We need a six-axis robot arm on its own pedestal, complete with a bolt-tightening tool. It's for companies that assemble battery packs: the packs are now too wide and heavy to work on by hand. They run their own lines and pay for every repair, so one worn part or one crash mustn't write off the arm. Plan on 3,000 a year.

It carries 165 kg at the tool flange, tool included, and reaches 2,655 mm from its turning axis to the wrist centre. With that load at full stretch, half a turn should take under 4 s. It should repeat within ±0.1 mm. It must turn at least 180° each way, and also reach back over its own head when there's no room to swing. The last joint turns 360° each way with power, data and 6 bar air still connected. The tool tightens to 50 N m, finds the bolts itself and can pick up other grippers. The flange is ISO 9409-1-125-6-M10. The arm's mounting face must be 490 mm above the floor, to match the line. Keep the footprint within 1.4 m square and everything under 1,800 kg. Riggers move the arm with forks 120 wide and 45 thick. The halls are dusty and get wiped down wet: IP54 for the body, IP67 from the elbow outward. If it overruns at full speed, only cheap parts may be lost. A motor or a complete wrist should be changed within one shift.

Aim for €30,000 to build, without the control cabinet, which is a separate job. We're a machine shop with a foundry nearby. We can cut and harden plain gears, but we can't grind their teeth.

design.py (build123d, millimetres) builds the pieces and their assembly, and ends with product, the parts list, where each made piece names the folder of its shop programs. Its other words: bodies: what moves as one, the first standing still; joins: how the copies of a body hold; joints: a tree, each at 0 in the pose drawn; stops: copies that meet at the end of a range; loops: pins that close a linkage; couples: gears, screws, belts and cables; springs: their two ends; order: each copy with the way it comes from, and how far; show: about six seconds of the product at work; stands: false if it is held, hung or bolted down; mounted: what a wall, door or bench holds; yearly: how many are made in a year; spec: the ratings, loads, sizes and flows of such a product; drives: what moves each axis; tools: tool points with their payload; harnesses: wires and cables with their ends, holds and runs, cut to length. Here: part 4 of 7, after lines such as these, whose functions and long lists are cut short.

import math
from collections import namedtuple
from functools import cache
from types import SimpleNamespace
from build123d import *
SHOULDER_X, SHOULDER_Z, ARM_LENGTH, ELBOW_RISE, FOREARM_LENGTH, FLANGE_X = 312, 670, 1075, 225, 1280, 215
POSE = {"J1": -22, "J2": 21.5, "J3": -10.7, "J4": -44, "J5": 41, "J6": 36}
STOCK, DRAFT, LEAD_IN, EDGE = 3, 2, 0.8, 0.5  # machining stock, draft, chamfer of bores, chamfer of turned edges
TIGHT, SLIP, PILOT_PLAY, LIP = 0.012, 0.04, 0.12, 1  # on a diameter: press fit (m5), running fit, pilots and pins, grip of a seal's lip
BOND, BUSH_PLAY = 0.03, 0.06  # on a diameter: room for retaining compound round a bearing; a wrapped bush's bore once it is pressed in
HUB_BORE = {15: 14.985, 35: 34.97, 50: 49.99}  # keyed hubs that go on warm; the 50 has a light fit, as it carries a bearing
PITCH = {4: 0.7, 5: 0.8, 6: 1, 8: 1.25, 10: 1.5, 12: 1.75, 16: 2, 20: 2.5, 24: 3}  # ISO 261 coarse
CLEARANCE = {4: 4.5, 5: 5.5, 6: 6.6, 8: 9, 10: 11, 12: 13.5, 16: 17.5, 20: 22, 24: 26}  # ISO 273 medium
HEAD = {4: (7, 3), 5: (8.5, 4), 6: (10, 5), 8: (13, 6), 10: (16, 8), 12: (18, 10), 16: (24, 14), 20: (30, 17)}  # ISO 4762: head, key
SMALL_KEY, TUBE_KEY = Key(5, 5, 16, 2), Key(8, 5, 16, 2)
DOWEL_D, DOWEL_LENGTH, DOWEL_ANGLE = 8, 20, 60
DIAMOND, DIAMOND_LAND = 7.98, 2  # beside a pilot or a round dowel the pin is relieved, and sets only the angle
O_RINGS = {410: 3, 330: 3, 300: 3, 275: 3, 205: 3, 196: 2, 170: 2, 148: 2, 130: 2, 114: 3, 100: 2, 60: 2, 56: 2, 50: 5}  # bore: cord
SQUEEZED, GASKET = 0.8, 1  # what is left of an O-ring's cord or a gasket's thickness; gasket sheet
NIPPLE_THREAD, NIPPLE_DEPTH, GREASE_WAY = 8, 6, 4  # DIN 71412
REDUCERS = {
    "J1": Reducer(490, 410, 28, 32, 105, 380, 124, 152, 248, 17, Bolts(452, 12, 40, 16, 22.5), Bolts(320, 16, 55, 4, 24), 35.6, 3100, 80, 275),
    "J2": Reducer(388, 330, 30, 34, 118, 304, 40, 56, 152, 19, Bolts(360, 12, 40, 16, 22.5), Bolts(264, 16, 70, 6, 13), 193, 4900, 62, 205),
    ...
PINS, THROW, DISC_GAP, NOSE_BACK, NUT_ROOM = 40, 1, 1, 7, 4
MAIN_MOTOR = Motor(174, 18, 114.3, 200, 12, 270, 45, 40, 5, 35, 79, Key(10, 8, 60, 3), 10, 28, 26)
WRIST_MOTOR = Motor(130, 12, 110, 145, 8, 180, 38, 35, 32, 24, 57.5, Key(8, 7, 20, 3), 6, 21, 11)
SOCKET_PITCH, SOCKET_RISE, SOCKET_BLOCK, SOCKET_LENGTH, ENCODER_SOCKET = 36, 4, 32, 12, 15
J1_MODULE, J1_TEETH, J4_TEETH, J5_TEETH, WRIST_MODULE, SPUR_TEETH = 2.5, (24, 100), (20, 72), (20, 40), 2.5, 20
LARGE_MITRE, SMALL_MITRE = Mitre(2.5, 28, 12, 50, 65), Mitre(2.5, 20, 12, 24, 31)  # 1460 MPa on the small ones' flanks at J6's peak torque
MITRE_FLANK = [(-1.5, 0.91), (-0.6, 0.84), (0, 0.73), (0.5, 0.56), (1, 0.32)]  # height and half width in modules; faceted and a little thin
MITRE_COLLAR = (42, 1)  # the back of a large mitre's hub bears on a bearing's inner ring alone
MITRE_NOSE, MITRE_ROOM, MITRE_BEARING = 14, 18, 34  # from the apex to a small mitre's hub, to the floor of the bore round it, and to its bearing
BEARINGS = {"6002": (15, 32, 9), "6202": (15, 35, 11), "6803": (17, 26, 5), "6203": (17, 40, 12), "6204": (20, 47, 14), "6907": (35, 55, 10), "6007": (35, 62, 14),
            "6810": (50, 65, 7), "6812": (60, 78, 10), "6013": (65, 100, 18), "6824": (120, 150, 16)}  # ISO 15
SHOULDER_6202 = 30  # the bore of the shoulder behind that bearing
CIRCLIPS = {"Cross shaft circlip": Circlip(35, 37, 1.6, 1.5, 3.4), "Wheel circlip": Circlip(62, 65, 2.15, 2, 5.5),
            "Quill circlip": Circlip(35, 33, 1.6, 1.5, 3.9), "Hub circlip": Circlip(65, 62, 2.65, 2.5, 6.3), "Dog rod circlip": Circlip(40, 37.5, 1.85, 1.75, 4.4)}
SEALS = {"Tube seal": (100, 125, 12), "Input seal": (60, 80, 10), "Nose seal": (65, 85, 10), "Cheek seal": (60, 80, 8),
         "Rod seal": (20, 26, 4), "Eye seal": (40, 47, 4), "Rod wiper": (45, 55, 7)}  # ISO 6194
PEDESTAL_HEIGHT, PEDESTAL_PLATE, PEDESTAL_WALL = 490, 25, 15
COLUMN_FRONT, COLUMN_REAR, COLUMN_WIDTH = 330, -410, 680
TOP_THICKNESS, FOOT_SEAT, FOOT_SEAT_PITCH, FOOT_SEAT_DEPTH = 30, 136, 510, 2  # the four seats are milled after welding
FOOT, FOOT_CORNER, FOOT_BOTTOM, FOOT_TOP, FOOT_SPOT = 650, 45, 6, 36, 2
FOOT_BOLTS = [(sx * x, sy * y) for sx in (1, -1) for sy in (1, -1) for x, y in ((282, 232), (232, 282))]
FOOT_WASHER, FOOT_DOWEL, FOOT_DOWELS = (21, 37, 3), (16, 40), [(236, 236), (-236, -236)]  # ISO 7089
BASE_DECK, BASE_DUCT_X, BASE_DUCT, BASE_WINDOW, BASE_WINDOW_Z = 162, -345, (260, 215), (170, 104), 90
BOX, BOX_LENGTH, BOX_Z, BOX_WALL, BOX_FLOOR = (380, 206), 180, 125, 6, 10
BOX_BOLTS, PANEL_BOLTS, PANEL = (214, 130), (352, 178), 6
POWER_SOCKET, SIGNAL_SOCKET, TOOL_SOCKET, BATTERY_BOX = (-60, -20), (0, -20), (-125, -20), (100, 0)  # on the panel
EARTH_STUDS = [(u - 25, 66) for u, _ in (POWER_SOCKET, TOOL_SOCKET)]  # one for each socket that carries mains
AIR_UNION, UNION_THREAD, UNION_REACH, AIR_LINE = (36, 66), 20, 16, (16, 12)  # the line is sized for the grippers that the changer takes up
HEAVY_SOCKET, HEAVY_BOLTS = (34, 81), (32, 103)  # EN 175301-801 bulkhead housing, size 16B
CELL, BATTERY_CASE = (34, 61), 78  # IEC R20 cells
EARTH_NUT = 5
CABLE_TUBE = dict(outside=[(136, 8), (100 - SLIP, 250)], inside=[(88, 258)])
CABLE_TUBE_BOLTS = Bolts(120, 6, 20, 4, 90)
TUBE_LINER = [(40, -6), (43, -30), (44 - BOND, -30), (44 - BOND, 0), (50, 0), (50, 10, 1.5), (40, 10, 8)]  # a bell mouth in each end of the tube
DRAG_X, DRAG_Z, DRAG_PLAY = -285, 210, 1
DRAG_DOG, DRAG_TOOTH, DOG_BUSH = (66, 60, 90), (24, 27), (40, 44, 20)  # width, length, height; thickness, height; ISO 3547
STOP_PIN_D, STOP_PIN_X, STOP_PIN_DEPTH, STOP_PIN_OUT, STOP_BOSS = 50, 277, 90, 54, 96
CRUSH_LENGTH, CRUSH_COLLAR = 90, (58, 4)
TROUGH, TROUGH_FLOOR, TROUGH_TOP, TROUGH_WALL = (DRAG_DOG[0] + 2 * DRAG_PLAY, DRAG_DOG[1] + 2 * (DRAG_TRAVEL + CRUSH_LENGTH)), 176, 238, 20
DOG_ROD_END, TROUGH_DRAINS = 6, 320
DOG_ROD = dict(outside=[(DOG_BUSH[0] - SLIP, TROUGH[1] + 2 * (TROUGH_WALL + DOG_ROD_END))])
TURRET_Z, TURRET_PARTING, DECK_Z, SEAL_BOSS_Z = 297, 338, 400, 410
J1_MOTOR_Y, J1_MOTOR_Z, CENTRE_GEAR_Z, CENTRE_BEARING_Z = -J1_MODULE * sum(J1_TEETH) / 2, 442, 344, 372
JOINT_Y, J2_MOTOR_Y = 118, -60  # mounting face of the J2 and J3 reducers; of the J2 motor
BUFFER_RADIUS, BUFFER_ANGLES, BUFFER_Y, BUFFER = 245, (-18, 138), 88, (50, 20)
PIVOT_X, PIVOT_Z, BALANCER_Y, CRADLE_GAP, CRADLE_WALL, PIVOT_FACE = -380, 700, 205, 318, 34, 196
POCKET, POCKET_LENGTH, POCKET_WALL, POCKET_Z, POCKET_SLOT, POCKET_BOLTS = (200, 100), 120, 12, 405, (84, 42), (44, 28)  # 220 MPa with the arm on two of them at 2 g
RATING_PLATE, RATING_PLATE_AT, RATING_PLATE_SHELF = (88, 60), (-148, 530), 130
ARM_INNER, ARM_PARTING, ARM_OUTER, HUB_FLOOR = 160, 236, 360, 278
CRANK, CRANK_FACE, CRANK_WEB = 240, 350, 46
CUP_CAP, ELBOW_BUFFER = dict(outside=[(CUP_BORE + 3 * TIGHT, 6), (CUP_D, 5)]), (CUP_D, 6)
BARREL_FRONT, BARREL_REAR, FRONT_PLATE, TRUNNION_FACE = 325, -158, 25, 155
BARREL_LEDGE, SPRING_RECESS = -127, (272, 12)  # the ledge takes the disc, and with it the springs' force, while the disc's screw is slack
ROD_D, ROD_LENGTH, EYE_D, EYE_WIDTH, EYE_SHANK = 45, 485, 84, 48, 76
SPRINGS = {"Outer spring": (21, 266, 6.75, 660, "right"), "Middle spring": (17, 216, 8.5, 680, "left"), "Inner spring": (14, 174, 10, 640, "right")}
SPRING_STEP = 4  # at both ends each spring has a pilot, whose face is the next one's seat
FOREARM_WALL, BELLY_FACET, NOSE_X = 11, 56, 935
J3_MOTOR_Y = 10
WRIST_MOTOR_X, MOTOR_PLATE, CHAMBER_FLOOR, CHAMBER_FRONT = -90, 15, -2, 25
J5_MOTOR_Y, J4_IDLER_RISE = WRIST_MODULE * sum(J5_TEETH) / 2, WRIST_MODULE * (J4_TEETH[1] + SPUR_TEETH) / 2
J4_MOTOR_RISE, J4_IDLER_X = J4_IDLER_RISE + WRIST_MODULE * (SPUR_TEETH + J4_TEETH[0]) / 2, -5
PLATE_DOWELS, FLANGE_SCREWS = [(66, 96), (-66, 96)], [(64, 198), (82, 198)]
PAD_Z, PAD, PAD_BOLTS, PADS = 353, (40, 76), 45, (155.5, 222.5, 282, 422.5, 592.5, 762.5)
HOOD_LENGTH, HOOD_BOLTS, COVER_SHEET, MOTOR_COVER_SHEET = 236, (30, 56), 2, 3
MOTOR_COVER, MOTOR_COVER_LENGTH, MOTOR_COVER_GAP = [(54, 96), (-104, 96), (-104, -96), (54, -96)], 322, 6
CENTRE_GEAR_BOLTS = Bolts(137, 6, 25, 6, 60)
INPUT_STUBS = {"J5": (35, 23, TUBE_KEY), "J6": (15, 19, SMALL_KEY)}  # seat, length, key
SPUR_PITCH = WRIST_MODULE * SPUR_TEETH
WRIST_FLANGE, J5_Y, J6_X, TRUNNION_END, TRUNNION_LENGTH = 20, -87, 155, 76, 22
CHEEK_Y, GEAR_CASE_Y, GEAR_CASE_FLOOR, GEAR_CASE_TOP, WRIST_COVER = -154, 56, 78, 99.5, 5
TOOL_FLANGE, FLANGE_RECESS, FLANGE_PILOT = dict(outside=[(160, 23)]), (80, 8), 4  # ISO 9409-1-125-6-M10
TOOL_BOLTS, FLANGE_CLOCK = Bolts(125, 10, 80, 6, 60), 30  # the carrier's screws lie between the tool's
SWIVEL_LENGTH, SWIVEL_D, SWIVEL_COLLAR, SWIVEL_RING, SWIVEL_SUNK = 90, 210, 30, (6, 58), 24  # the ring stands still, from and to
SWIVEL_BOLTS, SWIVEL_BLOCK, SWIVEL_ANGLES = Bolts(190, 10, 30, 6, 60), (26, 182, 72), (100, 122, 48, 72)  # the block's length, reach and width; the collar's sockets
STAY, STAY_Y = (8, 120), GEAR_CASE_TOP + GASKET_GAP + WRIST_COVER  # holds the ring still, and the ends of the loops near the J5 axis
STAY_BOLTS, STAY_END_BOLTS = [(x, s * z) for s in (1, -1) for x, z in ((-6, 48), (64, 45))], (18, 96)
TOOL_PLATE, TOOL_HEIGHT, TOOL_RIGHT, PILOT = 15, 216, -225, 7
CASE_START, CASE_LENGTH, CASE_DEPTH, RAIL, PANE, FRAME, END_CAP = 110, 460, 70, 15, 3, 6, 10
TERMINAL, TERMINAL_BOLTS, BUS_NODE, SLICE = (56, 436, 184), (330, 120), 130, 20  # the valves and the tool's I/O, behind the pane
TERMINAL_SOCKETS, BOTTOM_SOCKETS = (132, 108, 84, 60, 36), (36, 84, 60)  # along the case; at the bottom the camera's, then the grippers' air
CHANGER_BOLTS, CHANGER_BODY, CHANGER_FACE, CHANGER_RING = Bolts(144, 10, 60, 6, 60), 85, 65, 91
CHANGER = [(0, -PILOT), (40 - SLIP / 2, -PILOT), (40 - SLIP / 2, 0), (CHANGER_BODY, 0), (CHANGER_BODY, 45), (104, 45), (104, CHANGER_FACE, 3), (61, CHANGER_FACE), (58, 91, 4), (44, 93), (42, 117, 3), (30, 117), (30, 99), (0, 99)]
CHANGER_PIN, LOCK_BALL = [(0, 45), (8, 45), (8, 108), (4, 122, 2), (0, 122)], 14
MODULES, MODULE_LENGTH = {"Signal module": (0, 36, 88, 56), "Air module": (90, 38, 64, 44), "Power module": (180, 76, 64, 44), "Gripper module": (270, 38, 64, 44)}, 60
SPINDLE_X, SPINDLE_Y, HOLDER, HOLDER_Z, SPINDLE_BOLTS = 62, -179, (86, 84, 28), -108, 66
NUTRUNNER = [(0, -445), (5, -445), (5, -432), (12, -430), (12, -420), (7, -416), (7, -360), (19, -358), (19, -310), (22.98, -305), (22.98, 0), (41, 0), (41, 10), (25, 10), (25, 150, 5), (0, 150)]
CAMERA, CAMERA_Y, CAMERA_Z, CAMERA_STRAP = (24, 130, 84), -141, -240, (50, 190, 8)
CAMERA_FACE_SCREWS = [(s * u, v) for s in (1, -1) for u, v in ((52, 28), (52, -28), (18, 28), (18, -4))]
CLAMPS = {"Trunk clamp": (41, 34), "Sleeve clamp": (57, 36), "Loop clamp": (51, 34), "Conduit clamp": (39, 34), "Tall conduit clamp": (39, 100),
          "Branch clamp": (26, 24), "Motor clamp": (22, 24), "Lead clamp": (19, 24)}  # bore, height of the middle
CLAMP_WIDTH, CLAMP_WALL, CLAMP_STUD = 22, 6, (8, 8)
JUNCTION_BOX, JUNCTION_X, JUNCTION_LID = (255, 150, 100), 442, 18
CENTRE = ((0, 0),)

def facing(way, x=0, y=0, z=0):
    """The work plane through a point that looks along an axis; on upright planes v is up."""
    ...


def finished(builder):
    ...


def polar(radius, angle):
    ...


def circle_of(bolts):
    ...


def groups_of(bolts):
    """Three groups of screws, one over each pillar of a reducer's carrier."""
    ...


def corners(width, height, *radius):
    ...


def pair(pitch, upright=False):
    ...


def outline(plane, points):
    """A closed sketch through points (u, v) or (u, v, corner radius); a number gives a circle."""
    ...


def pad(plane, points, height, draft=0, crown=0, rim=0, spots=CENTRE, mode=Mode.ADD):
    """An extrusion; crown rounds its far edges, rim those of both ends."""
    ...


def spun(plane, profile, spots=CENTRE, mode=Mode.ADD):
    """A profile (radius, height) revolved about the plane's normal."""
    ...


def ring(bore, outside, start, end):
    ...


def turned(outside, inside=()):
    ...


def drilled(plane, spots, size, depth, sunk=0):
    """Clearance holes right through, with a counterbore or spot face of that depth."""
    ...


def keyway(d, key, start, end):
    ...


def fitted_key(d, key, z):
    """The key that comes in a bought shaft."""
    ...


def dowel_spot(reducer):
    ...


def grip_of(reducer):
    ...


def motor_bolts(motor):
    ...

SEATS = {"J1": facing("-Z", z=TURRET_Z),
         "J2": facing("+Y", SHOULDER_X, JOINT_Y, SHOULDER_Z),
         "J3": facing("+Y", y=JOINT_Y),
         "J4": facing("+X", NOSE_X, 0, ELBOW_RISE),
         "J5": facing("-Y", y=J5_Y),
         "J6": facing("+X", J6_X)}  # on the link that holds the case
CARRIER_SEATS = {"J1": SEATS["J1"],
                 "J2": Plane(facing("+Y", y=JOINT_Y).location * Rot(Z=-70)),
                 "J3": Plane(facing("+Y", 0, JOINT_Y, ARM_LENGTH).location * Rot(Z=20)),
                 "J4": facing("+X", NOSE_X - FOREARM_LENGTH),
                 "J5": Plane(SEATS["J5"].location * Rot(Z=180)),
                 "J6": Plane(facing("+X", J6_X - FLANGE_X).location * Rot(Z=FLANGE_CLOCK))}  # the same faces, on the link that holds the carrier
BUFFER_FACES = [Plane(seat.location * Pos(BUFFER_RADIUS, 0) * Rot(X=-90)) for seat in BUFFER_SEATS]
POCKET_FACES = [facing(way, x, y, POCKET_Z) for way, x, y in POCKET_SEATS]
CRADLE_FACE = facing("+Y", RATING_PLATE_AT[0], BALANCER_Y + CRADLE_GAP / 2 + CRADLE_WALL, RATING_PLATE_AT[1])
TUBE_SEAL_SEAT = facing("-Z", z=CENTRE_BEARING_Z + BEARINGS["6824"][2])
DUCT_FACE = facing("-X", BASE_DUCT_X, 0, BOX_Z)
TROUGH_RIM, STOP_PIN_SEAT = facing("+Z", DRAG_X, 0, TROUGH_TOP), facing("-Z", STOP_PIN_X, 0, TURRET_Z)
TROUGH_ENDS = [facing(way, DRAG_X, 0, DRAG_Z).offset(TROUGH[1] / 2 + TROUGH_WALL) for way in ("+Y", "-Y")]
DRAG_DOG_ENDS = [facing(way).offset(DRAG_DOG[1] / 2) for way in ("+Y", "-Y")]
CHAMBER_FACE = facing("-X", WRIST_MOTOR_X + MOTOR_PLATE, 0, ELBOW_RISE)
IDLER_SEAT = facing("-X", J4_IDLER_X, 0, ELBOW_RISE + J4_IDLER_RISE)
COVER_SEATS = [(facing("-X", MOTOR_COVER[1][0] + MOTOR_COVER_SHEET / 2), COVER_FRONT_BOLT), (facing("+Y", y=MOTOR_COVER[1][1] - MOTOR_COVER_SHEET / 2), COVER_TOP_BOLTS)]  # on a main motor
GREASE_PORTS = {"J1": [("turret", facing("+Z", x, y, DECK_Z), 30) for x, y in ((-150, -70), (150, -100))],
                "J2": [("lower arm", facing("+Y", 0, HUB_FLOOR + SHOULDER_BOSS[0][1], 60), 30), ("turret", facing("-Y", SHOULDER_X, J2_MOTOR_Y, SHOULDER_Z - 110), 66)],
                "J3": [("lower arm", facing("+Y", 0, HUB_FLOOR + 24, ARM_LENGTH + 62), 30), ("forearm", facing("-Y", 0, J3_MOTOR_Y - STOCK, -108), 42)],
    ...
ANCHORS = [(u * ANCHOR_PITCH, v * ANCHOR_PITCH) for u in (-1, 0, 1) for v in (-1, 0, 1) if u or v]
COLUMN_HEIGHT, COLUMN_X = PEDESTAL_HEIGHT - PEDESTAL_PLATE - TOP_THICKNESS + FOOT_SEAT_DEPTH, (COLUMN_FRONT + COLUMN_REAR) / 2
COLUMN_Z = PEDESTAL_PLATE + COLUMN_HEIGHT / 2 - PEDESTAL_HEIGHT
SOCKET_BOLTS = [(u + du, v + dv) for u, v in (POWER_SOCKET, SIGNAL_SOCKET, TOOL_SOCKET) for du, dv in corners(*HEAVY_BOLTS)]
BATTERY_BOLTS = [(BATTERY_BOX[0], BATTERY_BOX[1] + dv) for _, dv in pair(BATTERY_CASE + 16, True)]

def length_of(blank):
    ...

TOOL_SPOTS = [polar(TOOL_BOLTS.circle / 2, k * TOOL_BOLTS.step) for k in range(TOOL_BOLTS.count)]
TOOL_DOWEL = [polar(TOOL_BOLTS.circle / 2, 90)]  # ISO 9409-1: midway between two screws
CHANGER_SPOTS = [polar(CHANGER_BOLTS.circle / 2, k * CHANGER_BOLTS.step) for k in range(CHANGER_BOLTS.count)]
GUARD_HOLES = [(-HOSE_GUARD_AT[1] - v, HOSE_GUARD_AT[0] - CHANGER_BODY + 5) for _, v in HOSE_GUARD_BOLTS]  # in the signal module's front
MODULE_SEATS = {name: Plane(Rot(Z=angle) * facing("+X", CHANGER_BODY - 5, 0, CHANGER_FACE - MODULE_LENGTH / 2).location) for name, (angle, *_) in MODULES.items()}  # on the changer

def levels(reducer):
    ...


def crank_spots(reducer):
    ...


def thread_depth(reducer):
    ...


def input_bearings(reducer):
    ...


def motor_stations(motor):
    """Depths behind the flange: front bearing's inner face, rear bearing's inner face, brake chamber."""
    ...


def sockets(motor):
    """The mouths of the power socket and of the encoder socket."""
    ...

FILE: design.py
def make_stator(motor):
    front, rear, chamber = motor_stations(motor)
    shaft, seat, bore, half = motor.collar / 2 + 1, 0.9 * motor.collar, 0.3 * motor.square, motor.square / 2
    with BuildPart() as part:
        pad(facing("-Z"), corners(motor.square, motor.square, 16), motor.flange)
        pad(Plane.XY, motor.pilot - SLIP, 4)
        pad(facing("-Z"), [(*polar((half - 1) / math.cos(math.pi / 8), 22.5 + 45 * k), 6) for k in range(8)], motor.length, crown=4)
        pad(facing("-Z"), CLEARANCE[motor.screw], motor.flange, spots=motor_bolts(motor), mode=Mode.SUBTRACT)
        for mouth, d in zip(sockets(motor), (motor.socket, ENCODER_SOCKET)):
            pad(mouth.offset(-SOCKET_LENGTH), corners(SOCKET_PITCH, SOCKET_PITCH) if motor is MAIN_MOTOR else corners(motor.socket + 16, SOCKET_PITCH), -(20 if motor is MAIN_MOTOR else SOCKET_BLOCK), spots=[(0 if motor is MAIN_MOTOR else -6, 0)])
            pad(mouth, d, -SOCKET_LENGTH)
        if motor is MAIN_MOTOR:
            for face, spots in COVER_SEATS:
                pad(face, 22, -24, spots=spots)
                pad(face, 8, -18, spots=spots, mode=Mode.SUBTRACT)
        spun(Plane.XY, [(0, 4), (shaft, 4), (shaft, front / 2), (seat, front / 2), (seat, front), (bore, front), (bore, rear), (seat, rear),
                        (seat, chamber), (bore, chamber), (bore, -motor.length), (0, -motor.length)], mode=Mode.SUBTRACT)
    return finished(part)


def make_rotor(motor):
    front, rear, _ = motor_stations(motor)
    collar, drum, tail = motor.collar / 2, 0.3 * motor.square - 1, -motor.length - 8
    with BuildPart() as part:
        spun(Plane.XY, [(0, motor.shaft_length), (motor.shaft / 2 - 1, motor.shaft_length), (motor.shaft / 2, motor.shaft_length - 1), (motor.shaft / 2, motor.collar_length),
                        (collar, motor.collar_length), (collar, front - SLIP), (collar + 4, front - SLIP), (collar + 4, front - 6), (drum, front - 6), (drum, rear + 6),
                        (collar + 4, rear + 6), (collar + 4, rear + SLIP), (collar, rear + SLIP), (collar, tail), (28, tail), (28, tail - 2), (0, tail - 2)])  # ends in the code disc
        fitted_key(motor.shaft, motor.key, (motor.shaft_length + motor.collar_length) / 2)
        pad(Plane.XY.offset(motor.shaft_length), motor.end_screw, -24, mode=Mode.SUBTRACT)
    return finished(part)


def make_motor_bearing(motor):
    with BuildPart() as part:
        spun(Plane.XY, ring(motor.collar + SLIP, 1.8 * motor.collar, 0, 0.05 * motor.length))
    return finished(part)


def make_brake(motor):
    with BuildPart() as part:
        spun(Plane.XY, ring(motor.collar + 1, 0.6 * motor.square, -motor.length, motor_stations(motor)[2]))
    return finished(part)


def make_encoder_cap(motor):
    r = 0.3 * motor.square
    with BuildPart() as part:
        spun(facing("-Z", z=-motor.length), [(r - 4, 0), (r + 5, 0), (r + 2, motor.cap, 8), (0, motor.cap), (0, motor.cap - 4), (r - 4, motor.cap - 4)])
    return finished(part)


def make_encoder_board(motor):
    back = facing("-Z", z=-motor.length - 13)
    with BuildPart() as part:
        pad(back, 0.6 * motor.square - 8, 1.6)
        pad(back, corners(14, 14), 4, spots=pair(30))
    return finished(part)


def make_mitre(mitre):
    """One wheel of a matched pair, with the cones' apex at the origin."""
    pitch, hub = mitre.module * mitre.teeth / 2, mitre.hub / 2
    inner = 1 - mitre.face / (pitch * math.sqrt(2))
    tooth = [(u * mitre.module, side * v * mitre.module) for side in (1, -1) for u, v in MITRE_FLANK[::side]]
    drop = 1.25 * mitre.module / math.sqrt(2)
    heel, toe = (pitch - drop, pitch + drop), ((pitch - drop) * inner, (pitch + drop) * inner)
    shoulder = round(heel[1] + 1)
    with BuildPart(mode=Mode.PRIVATE) as one:
        loft([outline(Plane((pitch * s, 0, pitch * s), x_dir=(1, 0, -1), z_dir=(1, 0, 1)), [(u * s, v * s) for u, v in tooth]) for s in (inner + 0.01, 0.99)], ruled=True)
    with BuildPart() as part:
        spun(Plane.XY, [(0, toe[1]), toe, heel, (heel[0] - 2, shoulder), (hub, shoulder), (hub, mitre.back), (0, mitre.back)])
        with PolarLocations(0, mitre.teeth):
            add(one.part)
        if mitre is LARGE_MITRE:  # hollow for the small one, with a shoulder for its bearing
            floor, lip, bore = SMALL_MITRE.back, SHOULDER_6202 / 2, HUB_BORE[35] / 2
            spun(Plane.XY, [(0, 20), (24.5, 20), (24.5, 28.5), (22, floor), (lip, floor), (lip, MITRE_BEARING), (bore, MITRE_BEARING), (bore, mitre.back), (0, mitre.back)], mode=Mode.SUBTRACT)
            pad(Plane.XY.offset(MITRE_BEARING), BEARINGS["6202"][1] + BOND, BEARINGS["6202"][2], mode=Mode.SUBTRACT)  # ground wider than the hub's shrink fit
            spun(Plane.XY, ring(MITRE_COLLAR[0], mitre.hub, mitre.back - MITRE_COLLAR[1], mitre.back), mode=Mode.SUBTRACT)
            keyway(35, TUBE_KEY, MITRE_BEARING + BEARINGS["6202"][2] + 1, mitre.back)
        else:
            pad(Plane.XY.offset(MITRE_NOSE), mitre.hub, mitre.back - MITRE_NOSE)
            pad(Plane.XY, HUB_BORE[15], mitre.back, mode=Mode.SUBTRACT)
            keyway(15, SMALL_KEY, 0, mitre.back)
    return finished(part)


def make_ring(bore, outside, width):
    with BuildPart() as part:
        spun(Plane.XY, ring(bore, outside, 0, width))
    return finished(part)


def make_bush(bore, seat, width, fed=False):
    """A wrapped bush, which is larger than its seat; one that is fed from outside has a grease hole."""
    with BuildPart() as part:
        spun(Plane.XY, ring(bore + BUSH_PLAY, seat + 5 * TIGHT, 0, width))
        if fed:
            pad(facing("+X", z=width / 2), GREASE_WAY, seat, mode=Mode.SUBTRACT)
    return finished(part)


def make_o_ring(bore):
    with BuildPart() as part:
        Torus((bore + O_RINGS[bore]) / 2, O_RINGS[bore] / 2)
    return finished(part)


def make_circlip(name):
    clip = CIRCLIPS[name]
    edge = clip.groove + math.copysign(2 * clip.width, clip.seat - clip.groove)
    with BuildPart() as part:
        spun(Plane.XY, ring(*sorted((clip.groove, edge)), 0, clip.thickness))
        pad(Plane.XY, corners(clip.seat / 2, clip.seat / 6), clip.thickness, spots=[(clip.seat / 2, 0)], mode=Mode.SUBTRACT)
    return finished(part)


def hexagon(flats):
    return [polar(flats / math.sqrt(3), 60 * k) for k in range(6)]


def make_nipple():
    with BuildPart() as part:
        pad(Plane.XY, NIPPLE_THREAD, -NIPPLE_DEPTH)
        pad(Plane.XY, hexagon(9), 3)
        spun(Plane.XY, [(0, 3), (2.4, 3), (2.4, 6), (3.25, 7), (2.2, 10), (0, 10)])
    return finished(part)


def make_air_union():
    with BuildPart() as part:
        pad(Plane.XY, UNION_THREAD, -PANEL)
        pad(Plane.XY, AIR_LINE[0], -PANEL - UNION_REACH)
        pad(Plane.XY, hexagon(27), 5)
        pad(Plane.XY, UNION_THREAD, UNION_REACH)
        pad(Plane.XY.offset(UNION_REACH), 5, -PANEL - 2 * UNION_REACH, spots=[polar(4.5, 90 * k) for k in range(4)], mode=Mode.SUBTRACT)  # the ways round its poppet
    return finished(part)


def make_tube_liner():
    with BuildPart() as part:
        spun(Plane.XY, TUBE_LINER)
    return finished(part)


def make_elbow_buffer():
    with BuildPart() as part:
        pad(Plane.XY, *ELBOW_BUFFER)
    return finished(part)


def make_shim(bore, outside, width):
    return make_ring(bore + PILOT_PLAY, outside, width)


def raceway(number, play):
    """The track of a bearing's balls."""
    bore, outside, width = BEARINGS[number]
    with Locations((0, 0, width / 2)):
        Torus((bore + outside) / 4, 0.14 * (outside - bore) + play, mode=Mode.SUBTRACT if play else Mode.ADD)


def make_inner_ring(number):
    bore, outside, width = BEARINGS[number]
    with BuildPart() as part:
        spun(Plane.XY, ring(bore, bore + 0.32 * (outside - bore), 0, width))
        raceway(number, SLIP)
    return finished(part)


def make_outer_ring(number):
    bore, outside, width = BEARINGS[number]
    with BuildPart() as part:
        spun(Plane.XY, ring(outside - 0.32 * (outside - bore), outside, 0, width))
        raceway(number, 0)
    return finished(part)


def make_key(key):
    with BuildPart() as part:
        fitted_key(0, key, 0)
    return finished(part)


@cache
def make_screw(size, length):
    head, key = HEAD[size]
    with BuildPart() as part:
        spun(Plane.XY, [(0, -length), (size / 2 - EDGE, -length), (size / 2, EDGE - length), (size / 2, 0), (head / 2, 0), (head / 2, 0.9 * size), (0.44 * head, size), (0, size)])
        pad(Plane.XY.offset(size), hexagon(key), -0.55 * size, mode=Mode.SUBTRACT)
    return finished(part)


def make_pin(d, length):
    with BuildPart() as part:
        turned([(d, length)])
    return finished(part)


def make_clocking_pin():
    """The round half is pressed in; the other half bears on two narrow lands, across X."""
    half = DOWEL_LENGTH / 2
    with BuildPart() as part:
        turned([(DIAMOND, half), (DOWEL_D + 2 * TIGHT, half)])
        for side in (1, -1):
            relief = [(side * u, v) for u, v in ((DIAMOND_LAND / 2, 4), (3, 0), (DIAMOND_LAND / 2, -4), (5, -4), (5, 4))]
            pad(Plane.XY, relief, half, mode=Mode.SUBTRACT)
    return finished(part)


def make_stud(d, length):
    with BuildPart() as part:
        pad(Plane.XY, d, -length)
    return finished(part)


def make_anchor():
    """What stands above the floor: stud, washer and nut."""
    with BuildPart() as part:
        pad(Plane.XY, 24, 100)
        pad(Plane.XY.offset(PEDESTAL_PLATE), 48, 4)
        pad(Plane.XY.offset(PEDESTAL_PLATE + 4), hexagon(36), 21)
    return finished(part)


def make_buffer():
    with BuildPart() as part:
        pad(Plane.XY, *BUFFER, crown=3)
        pad(Plane.XY, 10, -12)
    return finished(part)


def make_clamp(name):
    """A hinged cable clamp on a stud; the cable runs along X."""
    bore, height = CLAMPS[name]
    with BuildPart() as part:
        pad(Plane.XY, max(CLAMP_WIDTH - 2, height / 4), height - bore / 2 - 1)
        pad(Plane.XY, CLAMP_STUD[0], -CLAMP_STUD[1])
        spun(facing("+X", z=height), ring(bore, bore + 2 * CLAMP_WALL, -CLAMP_WIDTH / 2, CLAMP_WIDTH / 2))
    return finished(part)


def make_panel_socket():
    with BuildPart() as part:
        pad(Plane.XY, corners(HEAVY_BOLTS[0] + 12, HEAVY_BOLTS[1] + 10, 4), 4)
        pad(Plane.XY.offset(-18), corners(*HEAVY_SOCKET, 3), 46)
        drilled(Plane.XY.offset(4), corners(*HEAVY_BOLTS), 4, 4)
    return finished(part)


def make_earth_stud():
    """The ring terminal lies between its two nuts."""
    with BuildPart() as part:
        pad(Plane.XY.offset(-PANEL), 6, PANEL + 2 * EARTH_NUT + 3)
        for z in (0, EARTH_NUT + 1):
            pad(Plane.XY.offset(z), hexagon(10), EARTH_NUT)
    return finished(part)


def make_battery_box():
    with BuildPart() as part:
        pad(Plane.XY, corners(BATTERY_CASE + 8, BATTERY_CASE + 28, 6), 4)
        pad(Plane.XY.offset(-CELL[1] + 8), corners(BATTERY_CASE, BATTERY_CASE, 5), CELL[1] + 4)
        pad(Plane.XY.offset(12), CELL[0] + 0.4, -CELL[1], spots=corners(CELL[0] + 2, CELL[0] + 2), mode=Mode.SUBTRACT)
        pad(Plane.XY.offset(12), 4, -12, mode=Mode.SUBTRACT)
        drilled(Plane.XY.offset(4), pair(BATTERY_CASE + 16, True), 4, 4)
    return finished(part)


def make_battery_lid():
    with BuildPart() as part:
        pad(Plane.XY, corners(BATTERY_CASE, BATTERY_CASE, 5), 4, crown=2)
        drilled(Plane.XY.offset(4), CENTRE, 4, 4)
    return finished(part)


# the sockets of the tool's units: mouth and diameter
PORTS = {"Junction box": [(facing(way, side * (JUNCTION_BOX[0] / 2 + SOCKET_LENGTH), y, z), d) for way, side, y, z, d in (("-X", -1, -50, 36, 15), ("-X", -1, -50, 66, 24), ("+X", 1, 46, 36, 15), ("+X", 1, 20, 36, 24))],
         "Swivel ring": [(facing("-X", SWIVEL_RING[1] - SWIVEL_BLOCK[0] - SOCKET_LENGTH, y, z), d) for y, z, d in ((164, 17, 21), (134, 17, 15), (164, -17, 15), (134, -17, 24))],
         "Swivel rotor": [(Plane(Rot(X=angle) * facing("+Y", SWIVEL_LENGTH - SWIVEL_COLLAR / 2, SWIVEL_D / 2 + SOCKET_LENGTH - 1).location), d) for angle, d in zip(SWIVEL_ANGLES, (21, 15, 15, 15))],
         "Valve terminal": [(facing(way, y - CASE_LENGTH / 2, side * (TOOL_HEIGHT / 2 + 2), CASE_DEPTH / 2), 15) for way, side, row in (("+Y", 1, TERMINAL_SOCKETS), ("-Y", -1, BOTTOM_SOCKETS)) for y in row],
         "Signal module": [(facing("+X", MODULES["Signal module"][2] / 2 + SOCKET_LENGTH, -10, 22), 15)],
         "Air module": [(facing("-X", -MODULES["Air module"][2] / 2 - SOCKET_LENGTH, v, 27), 15) for v in (17, -17)],
         "Power module": [],
         "Gripper module": [(facing("+X", MODULES["Gripper module"][2] / 2 + SOCKET_LENGTH, v, 27), 15) for v in (17, -17)],
         "Camera": [(facing("+Y", 48, CAMERA[2] / 2 + SOCKET_LENGTH, 11), 15)],
         "Nutrunner": [(facing("+Z", x, 0, NUTRUNNER[-1][1] + SOCKET_LENGTH), d) for x, d in ((9, 21), (-12, 15))]}


def ports(name):
    for mouth, d in PORTS[name]:
        pad(mouth, d, -SOCKET_LENGTH)


def make_junction_box():
    length, width, height = JUNCTION_BOX
    feet = [(x - JUNCTION_X, 0) for x in (PADS[2], PADS[4])]
    with BuildPart() as part:
        pad(Plane.XY, corners(length, width, 8), height, crown=4)
        pad(Plane.XY, corners(PADS[4] - PADS[2] + 24, 72, 6), 4, spots=[((feet[0][0] + feet[1][0]) / 2, 0)])
        with BuildSketch(Plane.XY.offset(height - JUNCTION_LID)) as seam:
            Rectangle(length + 2, width + 2)
            RectangleRounded(length - 2, width - 2, 7, mode=Mode.SUBTRACT)
        extrude(seam.sketch, 1.5, mode=Mode.SUBTRACT)
        ports("Junction box")
        drilled(Plane.XY.offset(4), [(x, v) for x, _ in feet for _, v in pair(PAD_BOLTS, True)], 10, 4)
    return finished(part)


def make_swivel_ring():
    (start, end), (length, reach, width) = SWIVEL_RING, SWIVEL_BLOCK
    with BuildPart() as part:
        pad(facing("+X", start), SWIVEL_D, end - start, rim=2)
        pad(facing("+X", start), corners(STAY_Y, STAY[1], 4), end - start, spots=[(STAY_Y / 2, 0)])
        pad(facing("+X", end - length), corners(reach, width, 8), length, spots=[(reach / 2, 0)])
        pad(facing("+X"), TOOL_FLANGE["outside"][0][0] + PILOT_PLAY, SWIVEL_LENGTH, mode=Mode.SUBTRACT)
        pad(facing("+Y", STAY_END_BOLTS[0], STAY_Y), 8, -16, spots=pair(STAY_END_BOLTS[1], True), mode=Mode.SUBTRACT)
        ports("Swivel ring")
    return finished(part)


def make_swivel_rotor():
    """Both faces have the pilot and dowel of ISO 9409-1-125-6-M10."""
    back, front, (bore, depth) = facing("+X"), facing("+X", SWIVEL_LENGTH), FLANGE_RECESS
    with BuildPart() as part:
        pad(back, bore - SLIP, -PILOT)
        pad(back, TOOL_FLANGE["outside"][0][0], SWIVEL_LENGTH)
        pad(front, SWIVEL_D, -SWIVEL_COLLAR, rim=1)
        pad(front, bore, -depth, mode=Mode.SUBTRACT)
        pad(front, SWIVEL_BOLTS.size, -20, spots=circle_of(SWIVEL_BOLTS), mode=Mode.SUBTRACT)
        drilled(front, TOOL_SPOTS, TOOL_BOLTS.size, SWIVEL_LENGTH, sunk=SWIVEL_SUNK)
        for face, depth in ((back, 15), (front, -15)):
            pad(face, 10 + PILOT_PLAY, depth, spots=TOOL_DOWEL, mode=Mode.SUBTRACT)
        ports("Swivel rotor")
    return finished(part)


def make_valve_terminal():
    """A bus node with the sockets, then a row of valve and I/O slices on one backplane."""
    depth, length, height = TERMINAL
    slices = [(length / 2 - (k + 0.5) * SLICE, 0) for k in range((length - BUS_NODE - 10) // SLICE)]
    with BuildPart() as part:
        pad(Plane.XY, corners(length, height, 3), 24)
        pad(Plane.XY, corners(BUS_NODE + 10, height, 3), depth, crown=2, spots=[((BUS_NODE + 10 - length) / 2, 0)])
        pad(Plane.XY, corners(SLICE - 4, height - 14), depth + 6, spots=slices)
        pad(Plane.XY, 8, 18, spots=corners(*TERMINAL_BOLTS), mode=Mode.SUBTRACT)
        for mouth, d in PORTS["Valve terminal"]:
            pad(mouth, d, -RAIL - 4)
    return finished(part)


def make_camera():
    with BuildPart() as part:
        pad(Plane.XY, corners(*CAMERA[1:], 6), CAMERA[0], crown=3)
        pad(Plane.XY, 6, 18, spots=CAMERA_BOLTS, mode=Mode.SUBTRACT)
        pad(Plane.XY.offset(CAMERA[0]), 4, -10, spots=CAMERA_FACE_SCREWS, mode=Mode.SUBTRACT)
        ports("Camera")
    return finished(part)


def make_tool_changer():
    """The master plate: a ball lock in its nose, two guide pins, and a flat for each module."""
    face = Plane.XY.offset(CHANGER_FACE)
    with BuildPart() as part:
        spun(Plane.XY, CHANGER)
        for name, (_, _, width, pitch) in MODULES.items():
            pad(MODULE_SEATS[name], corners(width + 1, MODULE_LENGTH + 1), 30, mode=Mode.SUBTRACT)
            pad(MODULE_SEATS[name], 6, -14, spots=pair(pitch), mode=Mode.SUBTRACT)
        drilled(face, CHANGER_SPOTS, CHANGER_BOLTS.size, CHANGER_FACE, sunk=CHANGER_FACE - 45)
        pad(face, 9, -12, spots=[polar(CHANGER_RING, side + angle) for side in range(0, 360, 90) for angle in (36, 48, 60) if (side + angle) % 180 != 36], mode=Mode.SUBTRACT)
        spun(Plane.XY, CHANGER_PIN, [polar(CHANGER_RING, angle) for angle in (36, 216)])
        with Locations(*[(*polar(55, angle), 78) for angle in range(15, 360, 45)]):
            Sphere(LOCK_BALL / 2)
    return finished(part)


def make_module(name):
    _, depth, width, pitch = MODULES[name]
    with BuildPart() as part:
        pad(Plane.XY, corners(width, MODULE_LENGTH, 4), depth, crown=2)
        drilled(Plane.XY.offset(depth), pair(pitch), 6, depth, sunk=depth - 20)
        if name == "Signal module":
            pad(facing("+Y", 0, MODULE_LENGTH / 2), 4, -10, spots=GUARD_HOLES, mode=Mode.SUBTRACT)
        ports(name)
    return finished(part)


def make_nutrunner():
    with BuildPart() as part:
        spun(Plane.XY, NUTRUNNER)
        ports("Nutrunner")
        drilled(Plane.XY.offset(10), pair(SPINDLE_BOLTS, True), 6, 10)
    return finished(part)


# ================================================================ where the links and shafts stand
FRAMES = {"base": Pos(0, 0, PEDESTAL_HEIGHT) * Rot(Z=180)}
FRAMES["turret"] = FRAMES["base"] * Rot(Z=POSE["J1"])
FRAMES["drag dog"] = FRAMES["base"] * Pos(DRAG_X, 0, DRAG_Z)
FRAMES["lower arm"] = FRAMES["turret"] * Pos(SHOULDER_X, 0, SHOULDER_Z) * Rot(Y=POSE["J2"])
FRAMES["forearm"] = FRAMES["lower arm"] * Pos(0, 0, ARM_LENGTH) * Rot(Y=-POSE["J3"])
FRAMES["wrist"] = FRAMES["forearm"] * Pos(FOREARM_LENGTH, 0, ELBOW_RISE) * Rot(X=POSE["J4"])
FRAMES["tilt"] = FRAMES["wrist"] * Rot(Y=-POSE["J5"])
FRAMES["flange"] = FRAMES["tilt"] * Pos(FLANGE_X, 0, 0) * Rot(X=POSE["J6"])

CRANK_REACH = Vector(SHOULDER_X - PIVOT_X, SHOULDER_Z - PIVOT_Z) + Vector(polar(CRANK, 180 - POSE["J2"]))
FRAMES["barrel"] = FRAMES["turret"] * Pos(PIVOT_X, BALANCER_Y, PIVOT_Z) * Rot(Y=-math.degrees(math.atan2(CRANK_REACH.Y, CRANK_REACH.X)))
FRAMES["rod"] = FRAMES["barrel"] * Pos(CRANK_REACH.length, 0, 0)
ROD_END = -EYE_SHANK - ROD_LENGTH
SPRING_FLOOR = facing("+X", BARREL_FRONT + SPRING_RECESS[1])
SPRING_LENGTH = SPRING_FLOOR.origin.X - CRANK_REACH.length - ROD_END


def seat_height(name):
    return SPRING_STEP * list(SPRINGS).index(name)


def fitted_length(name):
    return SPRING_LENGTH - 2 * seat_height(name)


def spring(name):
    wire, outside, *_ = SPRINGS[name]
    return make_ring(outside - 2 * wire, outside, fitted_length(name))


def make_outer_spring():
    return spring("Outer spring")


def make_middle_spring():
    return spring("Middle spring")


def make_inner_spring():
    return spring("Inner spring")


def frame(body, plane=Plane.XY):
    return FRAMES[body] * plane.location


def point(place, x=0, y=0, z=0):
    return [round(v, 3) for v in (place * Pos(x, y, z)).position]


def way(place, x=0, y=0, z=1):
    return [round(v, 6) for v in (place * Pos(x, y, z)).position - place.position]


def meshed(driver, wheel, teeth):
    """The wheel, turned about its axis until a gap meets the driver's tooth."""
    bearings = [math.degrees(math.atan2(p.Y, p.X)) for p in ((a.inverse() * b * Pos(0, 0, 1)).position for a, b in ((driver, wheel), (wheel, driver)))]
    sense = -1 if Vector(way(driver)).dot(Vector(way(wheel))) < -0.5 else 1
    return wheel * Rot(Z=math.remainder(bearings[1] + (sense * bearings[0] * teeth[0] + 180) / teeth[1], 360 / teeth[1]))


def sideways(x, y, z, toward):
    return Plane((x, y, z), x_dir=toward, z_dir=(1, 0, 0))


# axis: motor, the link that carries it, its flange
MOTORS = {"J1": (MAIN_MOTOR, "turret", facing("-Z", 0, J1_MOTOR_Y, J1_MOTOR_Z)),
          "J2": (MAIN_MOTOR, "turret", facing("+Y", SHOULDER_X, J2_MOTOR_Y, SHOULDER_Z)),
          "J3": (MAIN_MOTOR, "forearm", facing("+Y", y=J3_MOTOR_Y)),
          "J4": (WRIST_MOTOR, "forearm", sideways(WRIST_MOTOR_X, 0, ELBOW_RISE + J4_MOTOR_RISE, (0, 1, 0))),
          "J5": (WRIST_MOTOR, "forearm", sideways(WRIST_MOTOR_X, J5_MOTOR_Y, ELBOW_RISE, (0, 0, 1))),
          "J6": (WRIST_MOTOR, "forearm", sideways(WRIST_MOTOR_X, -J5_MOTOR_Y, ELBOW_RISE, (0, 0, 1)))}
# axis: the links that hold the reducer's case and its carrier
LINKS = {"J1": ("turret", "base"), "J2": ("turret", "lower arm"), "J3": ("forearm", "lower arm"), "J4": ("forearm", "wrist"), "J5": ("wrist", "tilt"), "J6": ("tilt", "flange")}
APEX = facing("-Z", z=FOREARM_LENGTH)  # of the mitre gears, on the long shafts
for axis, (_, link, flange) in MOTORS.items():
    FRAMES[f"{axis} rotor"] = frame(link, flange)
FRAMES["J1 input"] = meshed(FRAMES["J1 rotor"], frame("turret", SEATS["J1"]), J1_TEETH)
FRAMES["J4 idler"] = meshed(FRAMES["J4 rotor"], frame("forearm", facing("+X", *IDLER_SEAT.origin)), (J4_TEETH[0], SPUR_TEETH))
for axis, driver, teeth in (("J4", "J4 idler", (SPUR_TEETH, J4_TEETH[1])), ("J5", "J5 rotor", J5_TEETH), ("J6", "J6 rotor", J5_TEETH)):
    FRAMES[f"{axis} shaft"] = meshed(FRAMES[driver], frame("forearm", facing("+X", z=ELBOW_RISE)), teeth)
FRAMES["J5 input"] = meshed(frame("J5 shaft", APEX), frame("wrist", facing("-Y")), [LARGE_MITRE.teeth] * 2)

FRAMES["rear cross shaft"] = meshed(frame("J6 shaft", APEX), frame("wrist", facing("+Y")), [SMALL_MITRE.teeth] * 2)
FRAMES["idler"] = meshed(FRAMES["rear cross shaft"], frame("tilt", facing("+Y", SPUR_PITCH)), [SPUR_TEETH] * 2)
FRAMES["front cross shaft"] = meshed(FRAMES["idler"], frame("tilt", facing("+Y", 2 * SPUR_PITCH)), [SPUR_TEETH] * 2)
FRAMES["J6 input"] = meshed(FRAMES["front cross shaft"], frame("tilt", facing("+X", 2 * SPUR_PITCH)), [SMALL_MITRE.teeth] * 2)

# ================================================================ parts list
PIECES, COPIES = {}, {}
YELLOW, GREEN, DARK, BLACK, BRIGHT = "#f0c20c paint", "#2f9a3c paint", "#38393d paint", "#141416 paint", "aluminium"
IRON, CAST_ALUMINIUM, ALUMINIUM, PLATE_STEEL, SHEET_STEEL = "ductile iron", "aluminium A356", "aluminium 6061-T6", "mild steel S235", "steel DC01"
GEAR_STEEL, SHAFT_STEEL, PLAIN_STEEL, STRONG_STEEL = "case-hardening steel 16MnCr5", "alloy steel 42CrMo4", "steel C45", "structural steel S355"


def on(body, plane=Plane.XY, spots=CENTRE, lift=0):
    return [(body, frame(body, plane) * Pos(u, v, lift)) for u, v in spots]


def made(name, material, finish, copies):
    PIECES[name] = {"folder": name.lower().replace(" ", "_"), "material": material, "finish": finish}
    COPIES[name] = copies


def bought(name, what, copies, **data):
    PIECES[name] = {"bought": what, **data}
    COPIES[name] = copies


def screws(name, size, length, copies, finish="blackened steel"):
    """Class 12.9, set with medium-strength thread locker, which also seals the holes that reach grease."""
    bought(name, f"ISO4762 M{size}x{length}", copies, finish=finish)


def threads(plane, spots, size, depth, male=False):
    return [{"male": male, "d": size, "pitch": PITCH[size], "from": point(plane.location, u, v), "to": point(plane.location, u, v, -depth)} for u, v in spots]


def in_gland(bore, body, plane):
    """Adds an O-ring in the gland whose mouth is that plane."""
    name, cord = f"O-ring {bore}", O_RINGS[bore]
    bought(name, f"ORING {bore}x{cord}", COPIES.get(name, []) + on(body, plane, lift=-SQUEEZED * cord / 2), material="rubber NBR")


def lip_seals(name, copies, grams, rubber="NBR"):
    bought(name, f"{'rod wiper' if 'wiper' in name else 'radial shaft seal'} {'x'.join(map(str, SEALS[name]))} {rubber}", copies, finish="black rubber", material=f"rubber {rubber}", grams=grams)


def bearing_grams(number):
    bore, outside, width = BEARINGS[number]
    return round((outside ** 2 - bore ** 2) * width / 225)


def fitted(name, piece):
    return [place * piece for _, place in COPIES[name]]


def screwed(name):
    size, length = PIECES[name]["bought"].split("M")[1].split("x")
    return fitted(name, make_screw(int(size), int(length)))


# pedestal and base
FLOOR = Plane.XY.offset(-PEDESTAL_HEIGHT)
PANEL_FACE, PANEL_BACK = DUCT_FACE.offset(BOX_LENGTH + PANEL), facing("+X", BASE_DUCT_X - BOX_LENGTH, 0, BOX_Z)
made("Floor plate", PLATE_STEEL, GREEN, on("base", FLOOR))
made("Pedestal side", PLATE_STEEL, GREEN, [c for w, s in (("+Y", 1), ("-Y", -1)) for c in on("base", facing(w, COLUMN_X, s * COLUMN_WIDTH / 2, COLUMN_Z), lift=-PEDESTAL_WALL)])
made("Pedestal end", PLATE_STEEL, GREEN, [c for w, x in (("+X", COLUMN_FRONT), ("-X", COLUMN_REAR)) for c in on("base", facing(w, x, 0, COLUMN_Z), lift=-PEDESTAL_WALL)])
made("Pedestal top", PLATE_STEEL, GREEN, on("base", lift=FOOT_SEAT_DEPTH - TOP_THICKNESS))
bought("Anchor", "bonded anchor M24 with washer and nut", on("base", FLOOR, ANCHORS), finish="zinc steel", material="steel", grams=500)
made("Base", IRON, DARK, on("base"))
bought("Foot dowel", "ISO2338 {}x{}".format(*FOOT_DOWEL), on("base", spots=FOOT_DOWELS, lift=-FOOT_DOWEL[1] / 2))
bought("Foot washer", "ISO7089 M20", on("base", spots=FOOT_BOLTS, lift=FOOT_TOP - FOOT_SPOT), finish="blackened steel")
screws("Foot screw", 20, 65, on("base", spots=FOOT_BOLTS, lift=FOOT_TOP - FOOT_SPOT + FOOT_WASHER[2]))
made("Drag dog", SHAFT_STEEL, "blackened steel", on("drag dog"))
bought("Dog bush", "dry-running wrapped bush ISO 3547 {}x{}x{}, PTFE lined".format(*DOG_BUSH), [c for end in DRAG_DOG_ENDS for c in on("drag dog", end, lift=-DOG_BUSH[2])], finish="bronze", material="bronze", grams=40)
made("Dog rod", SHAFT_STEEL, "blackened steel", on("base", TROUGH_ENDS[0], lift=DOG_ROD_END - length_of(DOG_ROD)))
made("Crush tube", PLATE_STEEL, "blackened steel", [c for end in TROUGH_ENDS for c in on("base", end, lift=-TROUGH_WALL - CRUSH_LENGTH)])
made("Cable tube", PLATE_STEEL, "blackened steel", on("base", lift=BASE_DECK - 8))
screws("Cable tube screw", 6, CABLE_TUBE_BOLTS.length, on("base", facing("-Z", z=BASE_DECK - 8), circle_of(CABLE_TUBE_BOLTS)))
in_gland(100, "base", facing("-Z", z=BASE_DECK))
bought("Tube liner", "push-in conduit liner with bell mouth, 88 mm", on("base", facing("-Z", z=BASE_DECK - 8)) + on("base", lift=BASE_DECK - 8 + length_of(CABLE_TUBE)), finish="black plastic", material="PA6", grams=60)
made("Connector box", CAST_ALUMINIUM, BLACK, on("base", DUCT_FACE))
screws("Box screw", 8, 25, on("base", DUCT_FACE, corners(*BOX_BOLTS), BOX_FLOOR))
made("Connector panel", PLATE_STEEL, BLACK, on("base", DUCT_FACE, lift=BOX_LENGTH))
screws("Panel screw", 6, 16, on("base", PANEL_FACE, corners(*PANEL_BOLTS)))
bought("Panel socket", "heavy-duty bulkhead socket size 16B with gasket and crimp insert, 40 pins and a leading earth contact, 500 V 16 A", on("base", PANEL_FACE, [POWER_SOCKET, SIGNAL_SOCKET, TOOL_SOCKET]), finish="grey paint", material="aluminium", grams=220)
bought("Earth stud", "earthing stud M6 with toothed nuts", on("base", PANEL_BACK, [(-u, v) for u, v in EARTH_STUDS]), finish="brass", material="brass", grams=9, threads=threads(Plane.XY, CENTRE, 6, PANEL, True))
bought("Air union", "self-sealing bulkhead coupling for 16 x 12 hose, M20", on("base", PANEL_FACE, [AIR_UNION]), finish="brass", material="brass", grams=70, threads=threads(Plane.XY, CENTRE, UNION_THREAD, PANEL, True))
bought("Battery box", "sealed panel battery holder for four D cells, with 0.5 A fuse", on("base", PANEL_FACE, [BATTERY_BOX]), finish="black plastic", material="ABS", grams=160, threads=threads(Plane.XY.offset(12), CENTRE, 4, 12))
bought("Cell", "alkaline D cell LR20 1.5 V", on("base", PANEL_FACE, [(BATTERY_BOX[0] + u, BATTERY_BOX[1] + v) for u, v in corners(CELL[0] + 2, CELL[0] + 2)], 12), finish="zinc steel", grams=140)
bought("Battery lid", "lid with contacts for the battery holder", on("base", PANEL_FACE, [BATTERY_BOX], 12), finish="black plastic", material="ABS", grams=30)
screws("Socket screw", 4, 10, on("base", PANEL_FACE, SOCKET_BOLTS + BATTERY_BOLTS, 4))
screws("Battery lid screw", 4, 12, on("base", PANEL_FACE, [BATTERY_BOX], 16))

INPUTS = {"J1": ("J1 input", 0), "J2": ("J2 rotor", JOINT_Y - J2_MOTOR_Y), "J3": ("J3 rotor", JOINT_Y - J3_MOTOR_Y),
          "J4": ("J4 shaft", NOSE_X), "J5": ("J5 input", -J5_Y), "J6": ("J6 input", J6_X - 2 * SPUR_PITCH)}
CARRIER_WALLS = {"J1": TURRET_Z - REDUCERS["J1"].height - BASE_DECK, "J2": HUB_FLOOR - ARM_PARTING, "J3": HUB_FLOOR - ARM_PARTING,
                 "J4": WRIST_FLANGE, "J5": J5_Y - REDUCERS["J5"].height - CHEEK_Y, "J6": 10}
for axis, reducer in REDUCERS.items():
    (outer, inner), case, carrier = LINKS[axis], SEATS[axis], CARRIER_SEATS[axis]
    unit, (rear, low, high, front) = f"two-stage cycloidal reducer {reducer.d} mm, {reducer.rated} N m, ratio {reducer.ratio}", levels(reducer)
    if axis == "J4":  # its input bearings keep the grease out of the hollow shaft and the forearm
        unit += ", input sealed by 6810-2RS"
    share = lambda percent, finish="steel": dict(finish=finish, material="steel", grams=round(10 * percent * reducer.kg))
    bought(f"{axis} reducer case", unit, on(outer, case), **share(22, YELLOW if axis in INPUT_STUBS else DARK))
    bought(f"{axis} reducer carrier", unit, on(inner, carrier), **share(45 if reducer.input_bearing else 49), threads=threads(Plane.XY.offset(reducer.height), groups_of(reducer.out_bolts), reducer.out_bolts.size, thread_depth(reducer)))
    bought(f"{axis} cycloid disc", unit, on(inner, carrier, [(-THROW, 0)], low) + on(inner, carrier, [(THROW, 0)], (low + high + DISC_GAP) / 2), **share(9))
    bought(f"{axis} crankshaft", unit, on(inner, carrier, crank_spots(reducer)), **share(1.8))
    bought(f"{axis} main bearing", unit, on(outer, case, lift=rear) + on(outer, case, lift=front - min(low - rear, front - high)), **share(2))
    bought(f"{axis} output seal", unit, on(outer, -case.offset(reducer.height - NOSE_BACK)), finish="black rubber", material="rubber NBR", grams=reducer.kg // 2)
    bought(f"{axis} input gear", unit, on(INPUTS[axis][0], lift=INPUTS[axis][1]), **share(4.5 if axis in ("J4", "J5") else 1.8))
    if reducer.input_bearing:
        bought(f"{axis} input bearing", unit, [c for z in input_bearings(reducer) for c in on(inner, carrier, lift=z)], finish="steel", material="steel", grams=bearing_grams(reducer.input_bearing))
    if axis == "J1":  # its own 6824 comes fitted in the carrier
        for name, body, seat, part in (("inner", "J1 input", Plane.XY, 0.3), ("outer", inner, carrier, 0.7)):
            bought(f"J1 input {name} ring", unit, on(body, seat, lift=-reducer.spigot), finish="steel", material="steel", grams=round(part * bearing_grams("6824")))
    in_gland(reducer.pilot, outer, case)
    in_gland(reducer.o_ring, inner, -carrier.offset(reducer.height))
    screws(f"{axis} case screw", reducer.case_bolts.size, reducer.case_bolts.length, on(outer, case, circle_of(reducer.case_bolts), grip_of(reducer)))
    screws(f"{axis} carrier screw", reducer.out_bolts.size, reducer.out_bolts.length, on(inner, carrier, groups_of(reducer.out_bolts), reducer.height + CARRIER_WALLS[axis] - 1))
PIECES["J1 input gear"]["threads"] = threads(facing("-Z", z=TURRET_Z - CENTRE_GEAR_Z), circle_of(CENTRE_GEAR_BOLTS), CENTRE_GEAR_BOLTS.size, 13)
PIN_PLACES = [place for axis, r in REDUCERS.items() for place in on(LINKS[axis][1], CARRIER_SEATS[axis], dowel_spot(r), r.height - DOWEL_LENGTH / 2)]
PLATE_PIN = on("forearm", CHAMBER_FACE, PLATE_DOWELS[1:], DOWEL_LENGTH / 2)
bought("Clocking pin", f"hardened diamond locating pin {DOWEL_D}x{DOWEL_LENGTH}, shank p6, head f7",
       [(body, place * Rot(Z=DOWEL_ANGLE)) for body, place in PIN_PLACES] + [(body, place * Rot(X=180)) for body, place in PLATE_PIN], finish="steel", material="steel", grams=7)
bought("Dowel", f"ISO2338 {DOWEL_D}x{DOWEL_LENGTH}", on("forearm", CHAMBER_FACE, PLATE_DOWELS[:1], -DOWEL_LENGTH / 2))

# motors
for size, motor, unit in (("Main", MAIN_MOTOR, "AC servo motor 400 V 4.5 kW 30 N m, with 90 V brake and absolute encoder"), ("Wrist", WRIST_MOTOR, "AC servo motor 400 V 2.5 kW 12 N m, with 90 V brake and absolute encoder")):
    mounts = {axis: mount[1:] for axis, mount in MOTORS.items() if mount[0] is motor}
    fixed = lambda spots=CENTRE, lifts=(0,): [c for link, flange in mounts.values() for lift in lifts for c in on(link, flange, spots, lift)]
    front, rear, _ = motor_stations(motor)
    bought(f"{size} stator", unit, fixed(), finish=BLACK, material="steel", grams=590 * motor.kg)
    bought(f"{size} rotor", unit, [c for axis in mounts for c in on(f"{axis} rotor")], finish="steel", material="steel", grams=280 * motor.kg, threads=threads(Plane.XY.offset(motor.shaft_length), CENTRE, motor.end_screw, 24))
    bought(f"{size} motor bearing", unit, fixed(lifts=(front, rear - 0.05 * motor.length)), finish="steel", material="steel", grams=10 * motor.kg)
    bought(f"{size} brake", unit, fixed(), finish="zinc steel", material="steel", grams=100 * motor.kg)
    bought(f"{size} encoder board", unit, fixed(), finish="#1d6b34 plastic", material="FR4", grams=25)
    bought(f"{size} encoder cap", unit, fixed(), finish="#c4161c plastic", material="PBT", grams=8 * motor.kg)
    screws(f"{size} motor screw", motor.screw, 35 if motor is MAIN_MOTOR else 25, [(link, place * Rot(X=180)) for link, place in fixed(motor_bolts(motor), (-motor.flange,))])
PIECES["Main stator"]["threads"] = [thread for seat in COVER_SEATS for thread in threads(*seat, 8, 18)]
COVERED = [MOTORS[axis][1:] for axis in ("J2", "J3")]
made("Motor cover", SHEET_STEEL, YELLOW, [c for mount in COVERED for c in on(*mount, lift=-MOTOR_COVER_LENGTH - MOTOR_COVER_GAP)])
made("Motor cover end", SHEET_STEEL, YELLOW, [c for mount in COVERED for c in on(*mount, lift=-MOTOR_COVER_LENGTH - MOTOR_COVER_GAP - MOTOR_COVER_SHEET)])
screws("Motor cover screw", 8, 16, [c for link, flange in COVERED for seat, spots in COVER_SEATS for c in on(link, Plane(flange.location * seat.location), spots, MOTOR_COVER_SHEET)])
lip_seals("Input seal", [c for axis, (motor, *mount) in MOTORS.items() if axis != "J1" for c in on(*mount, lift=6 if motor is MAIN_MOTOR else 5)], 30, "FKM")  # the lips run at up to 12 m/s
in_gland(114, "turret", -MOTORS["J1"][2])
screws("Input gear screw", 10, 25, on("J2 rotor", lift=MAIN_MOTOR.shaft_length + 8.5) + on("J3 rotor", lift=MAIN_MOTOR.shaft_length + 8.5))

# turret
CENTRE_GEAR_SEAT = facing("-Z", z=TURRET_Z - CENTRE_GEAR_Z)
made("Turret", IRON, YELLOW, on("turret"))
made("Centre gear", GEAR_STEEL, "steel", on("J1 input", CENTRE_GEAR_SEAT))
screws("Centre gear screw", 6, CENTRE_GEAR_BOLTS.length, on("J1 input", CENTRE_GEAR_SEAT, circle_of(CENTRE_GEAR_BOLTS), 16))
made("J1 pinion", GEAR_STEEL, "steel", on("J1 rotor", lift=MAIN_MOTOR.collar_length))
made("Pinion washer", PLATE_STEEL, "blackened steel", on("J1 rotor", lift=MAIN_MOTOR.shaft_length + 0.5))
screws("Pinion screw", 10, 25, on("J1 rotor", lift=MAIN_MOTOR.shaft_length + 5.5))
lip_seals("Tube seal", on("turret", TUBE_SEAL_SEAT, lift=-2 - SEALS["Tube seal"][2]), 70)
made("Stop pin", SHAFT_STEEL, "blackened steel", on("turret", STOP_PIN_SEAT, lift=-STOP_PIN_DEPTH))
made("Fork pocket", STRONG_STEEL, BLACK, [c for face in POCKET_FACES for c in on("turret", face)])
screws("Pocket screw", 12, 30, [c for face in POCKET_FACES for c in on("turret", face, corners(*POCKET_BOLTS), POCKET_WALL)])
bought("Buffer", "urethane stop buffer 50 x 20 on an M10 stud", [c for face in BUFFER_FACES for c in on("turret", face)], finish="black plastic", grams=80, threads=threads(Plane.XY, CENTRE, 10, 12, True))
made("Rating plate", SHEET_STEEL, BLACK, on("turret", facing("+X", *CRADLE_FACE.origin), lift=-RATING_PLATE[0] / 2))
screws("Rating plate screw", 4, 10, on("turret", CRADLE_FACE, pair(RATING_PLATE[0] - 16), COVER_SHEET))
bought("Grease plug", "seal bolt M10x10, thread coated with sealant", [c for link, face, _ in sum(GREASE_PORTS.values(), []) for c in on(link if link in FRAMES else "tilt", face)], finish="blackened steel", material="steel", grams=12, threads=threads(Plane.XY, CENTRE, 10, 10, True))

# lower arm
made("Lower arm", IRON, YELLOW, on("lower arm"))
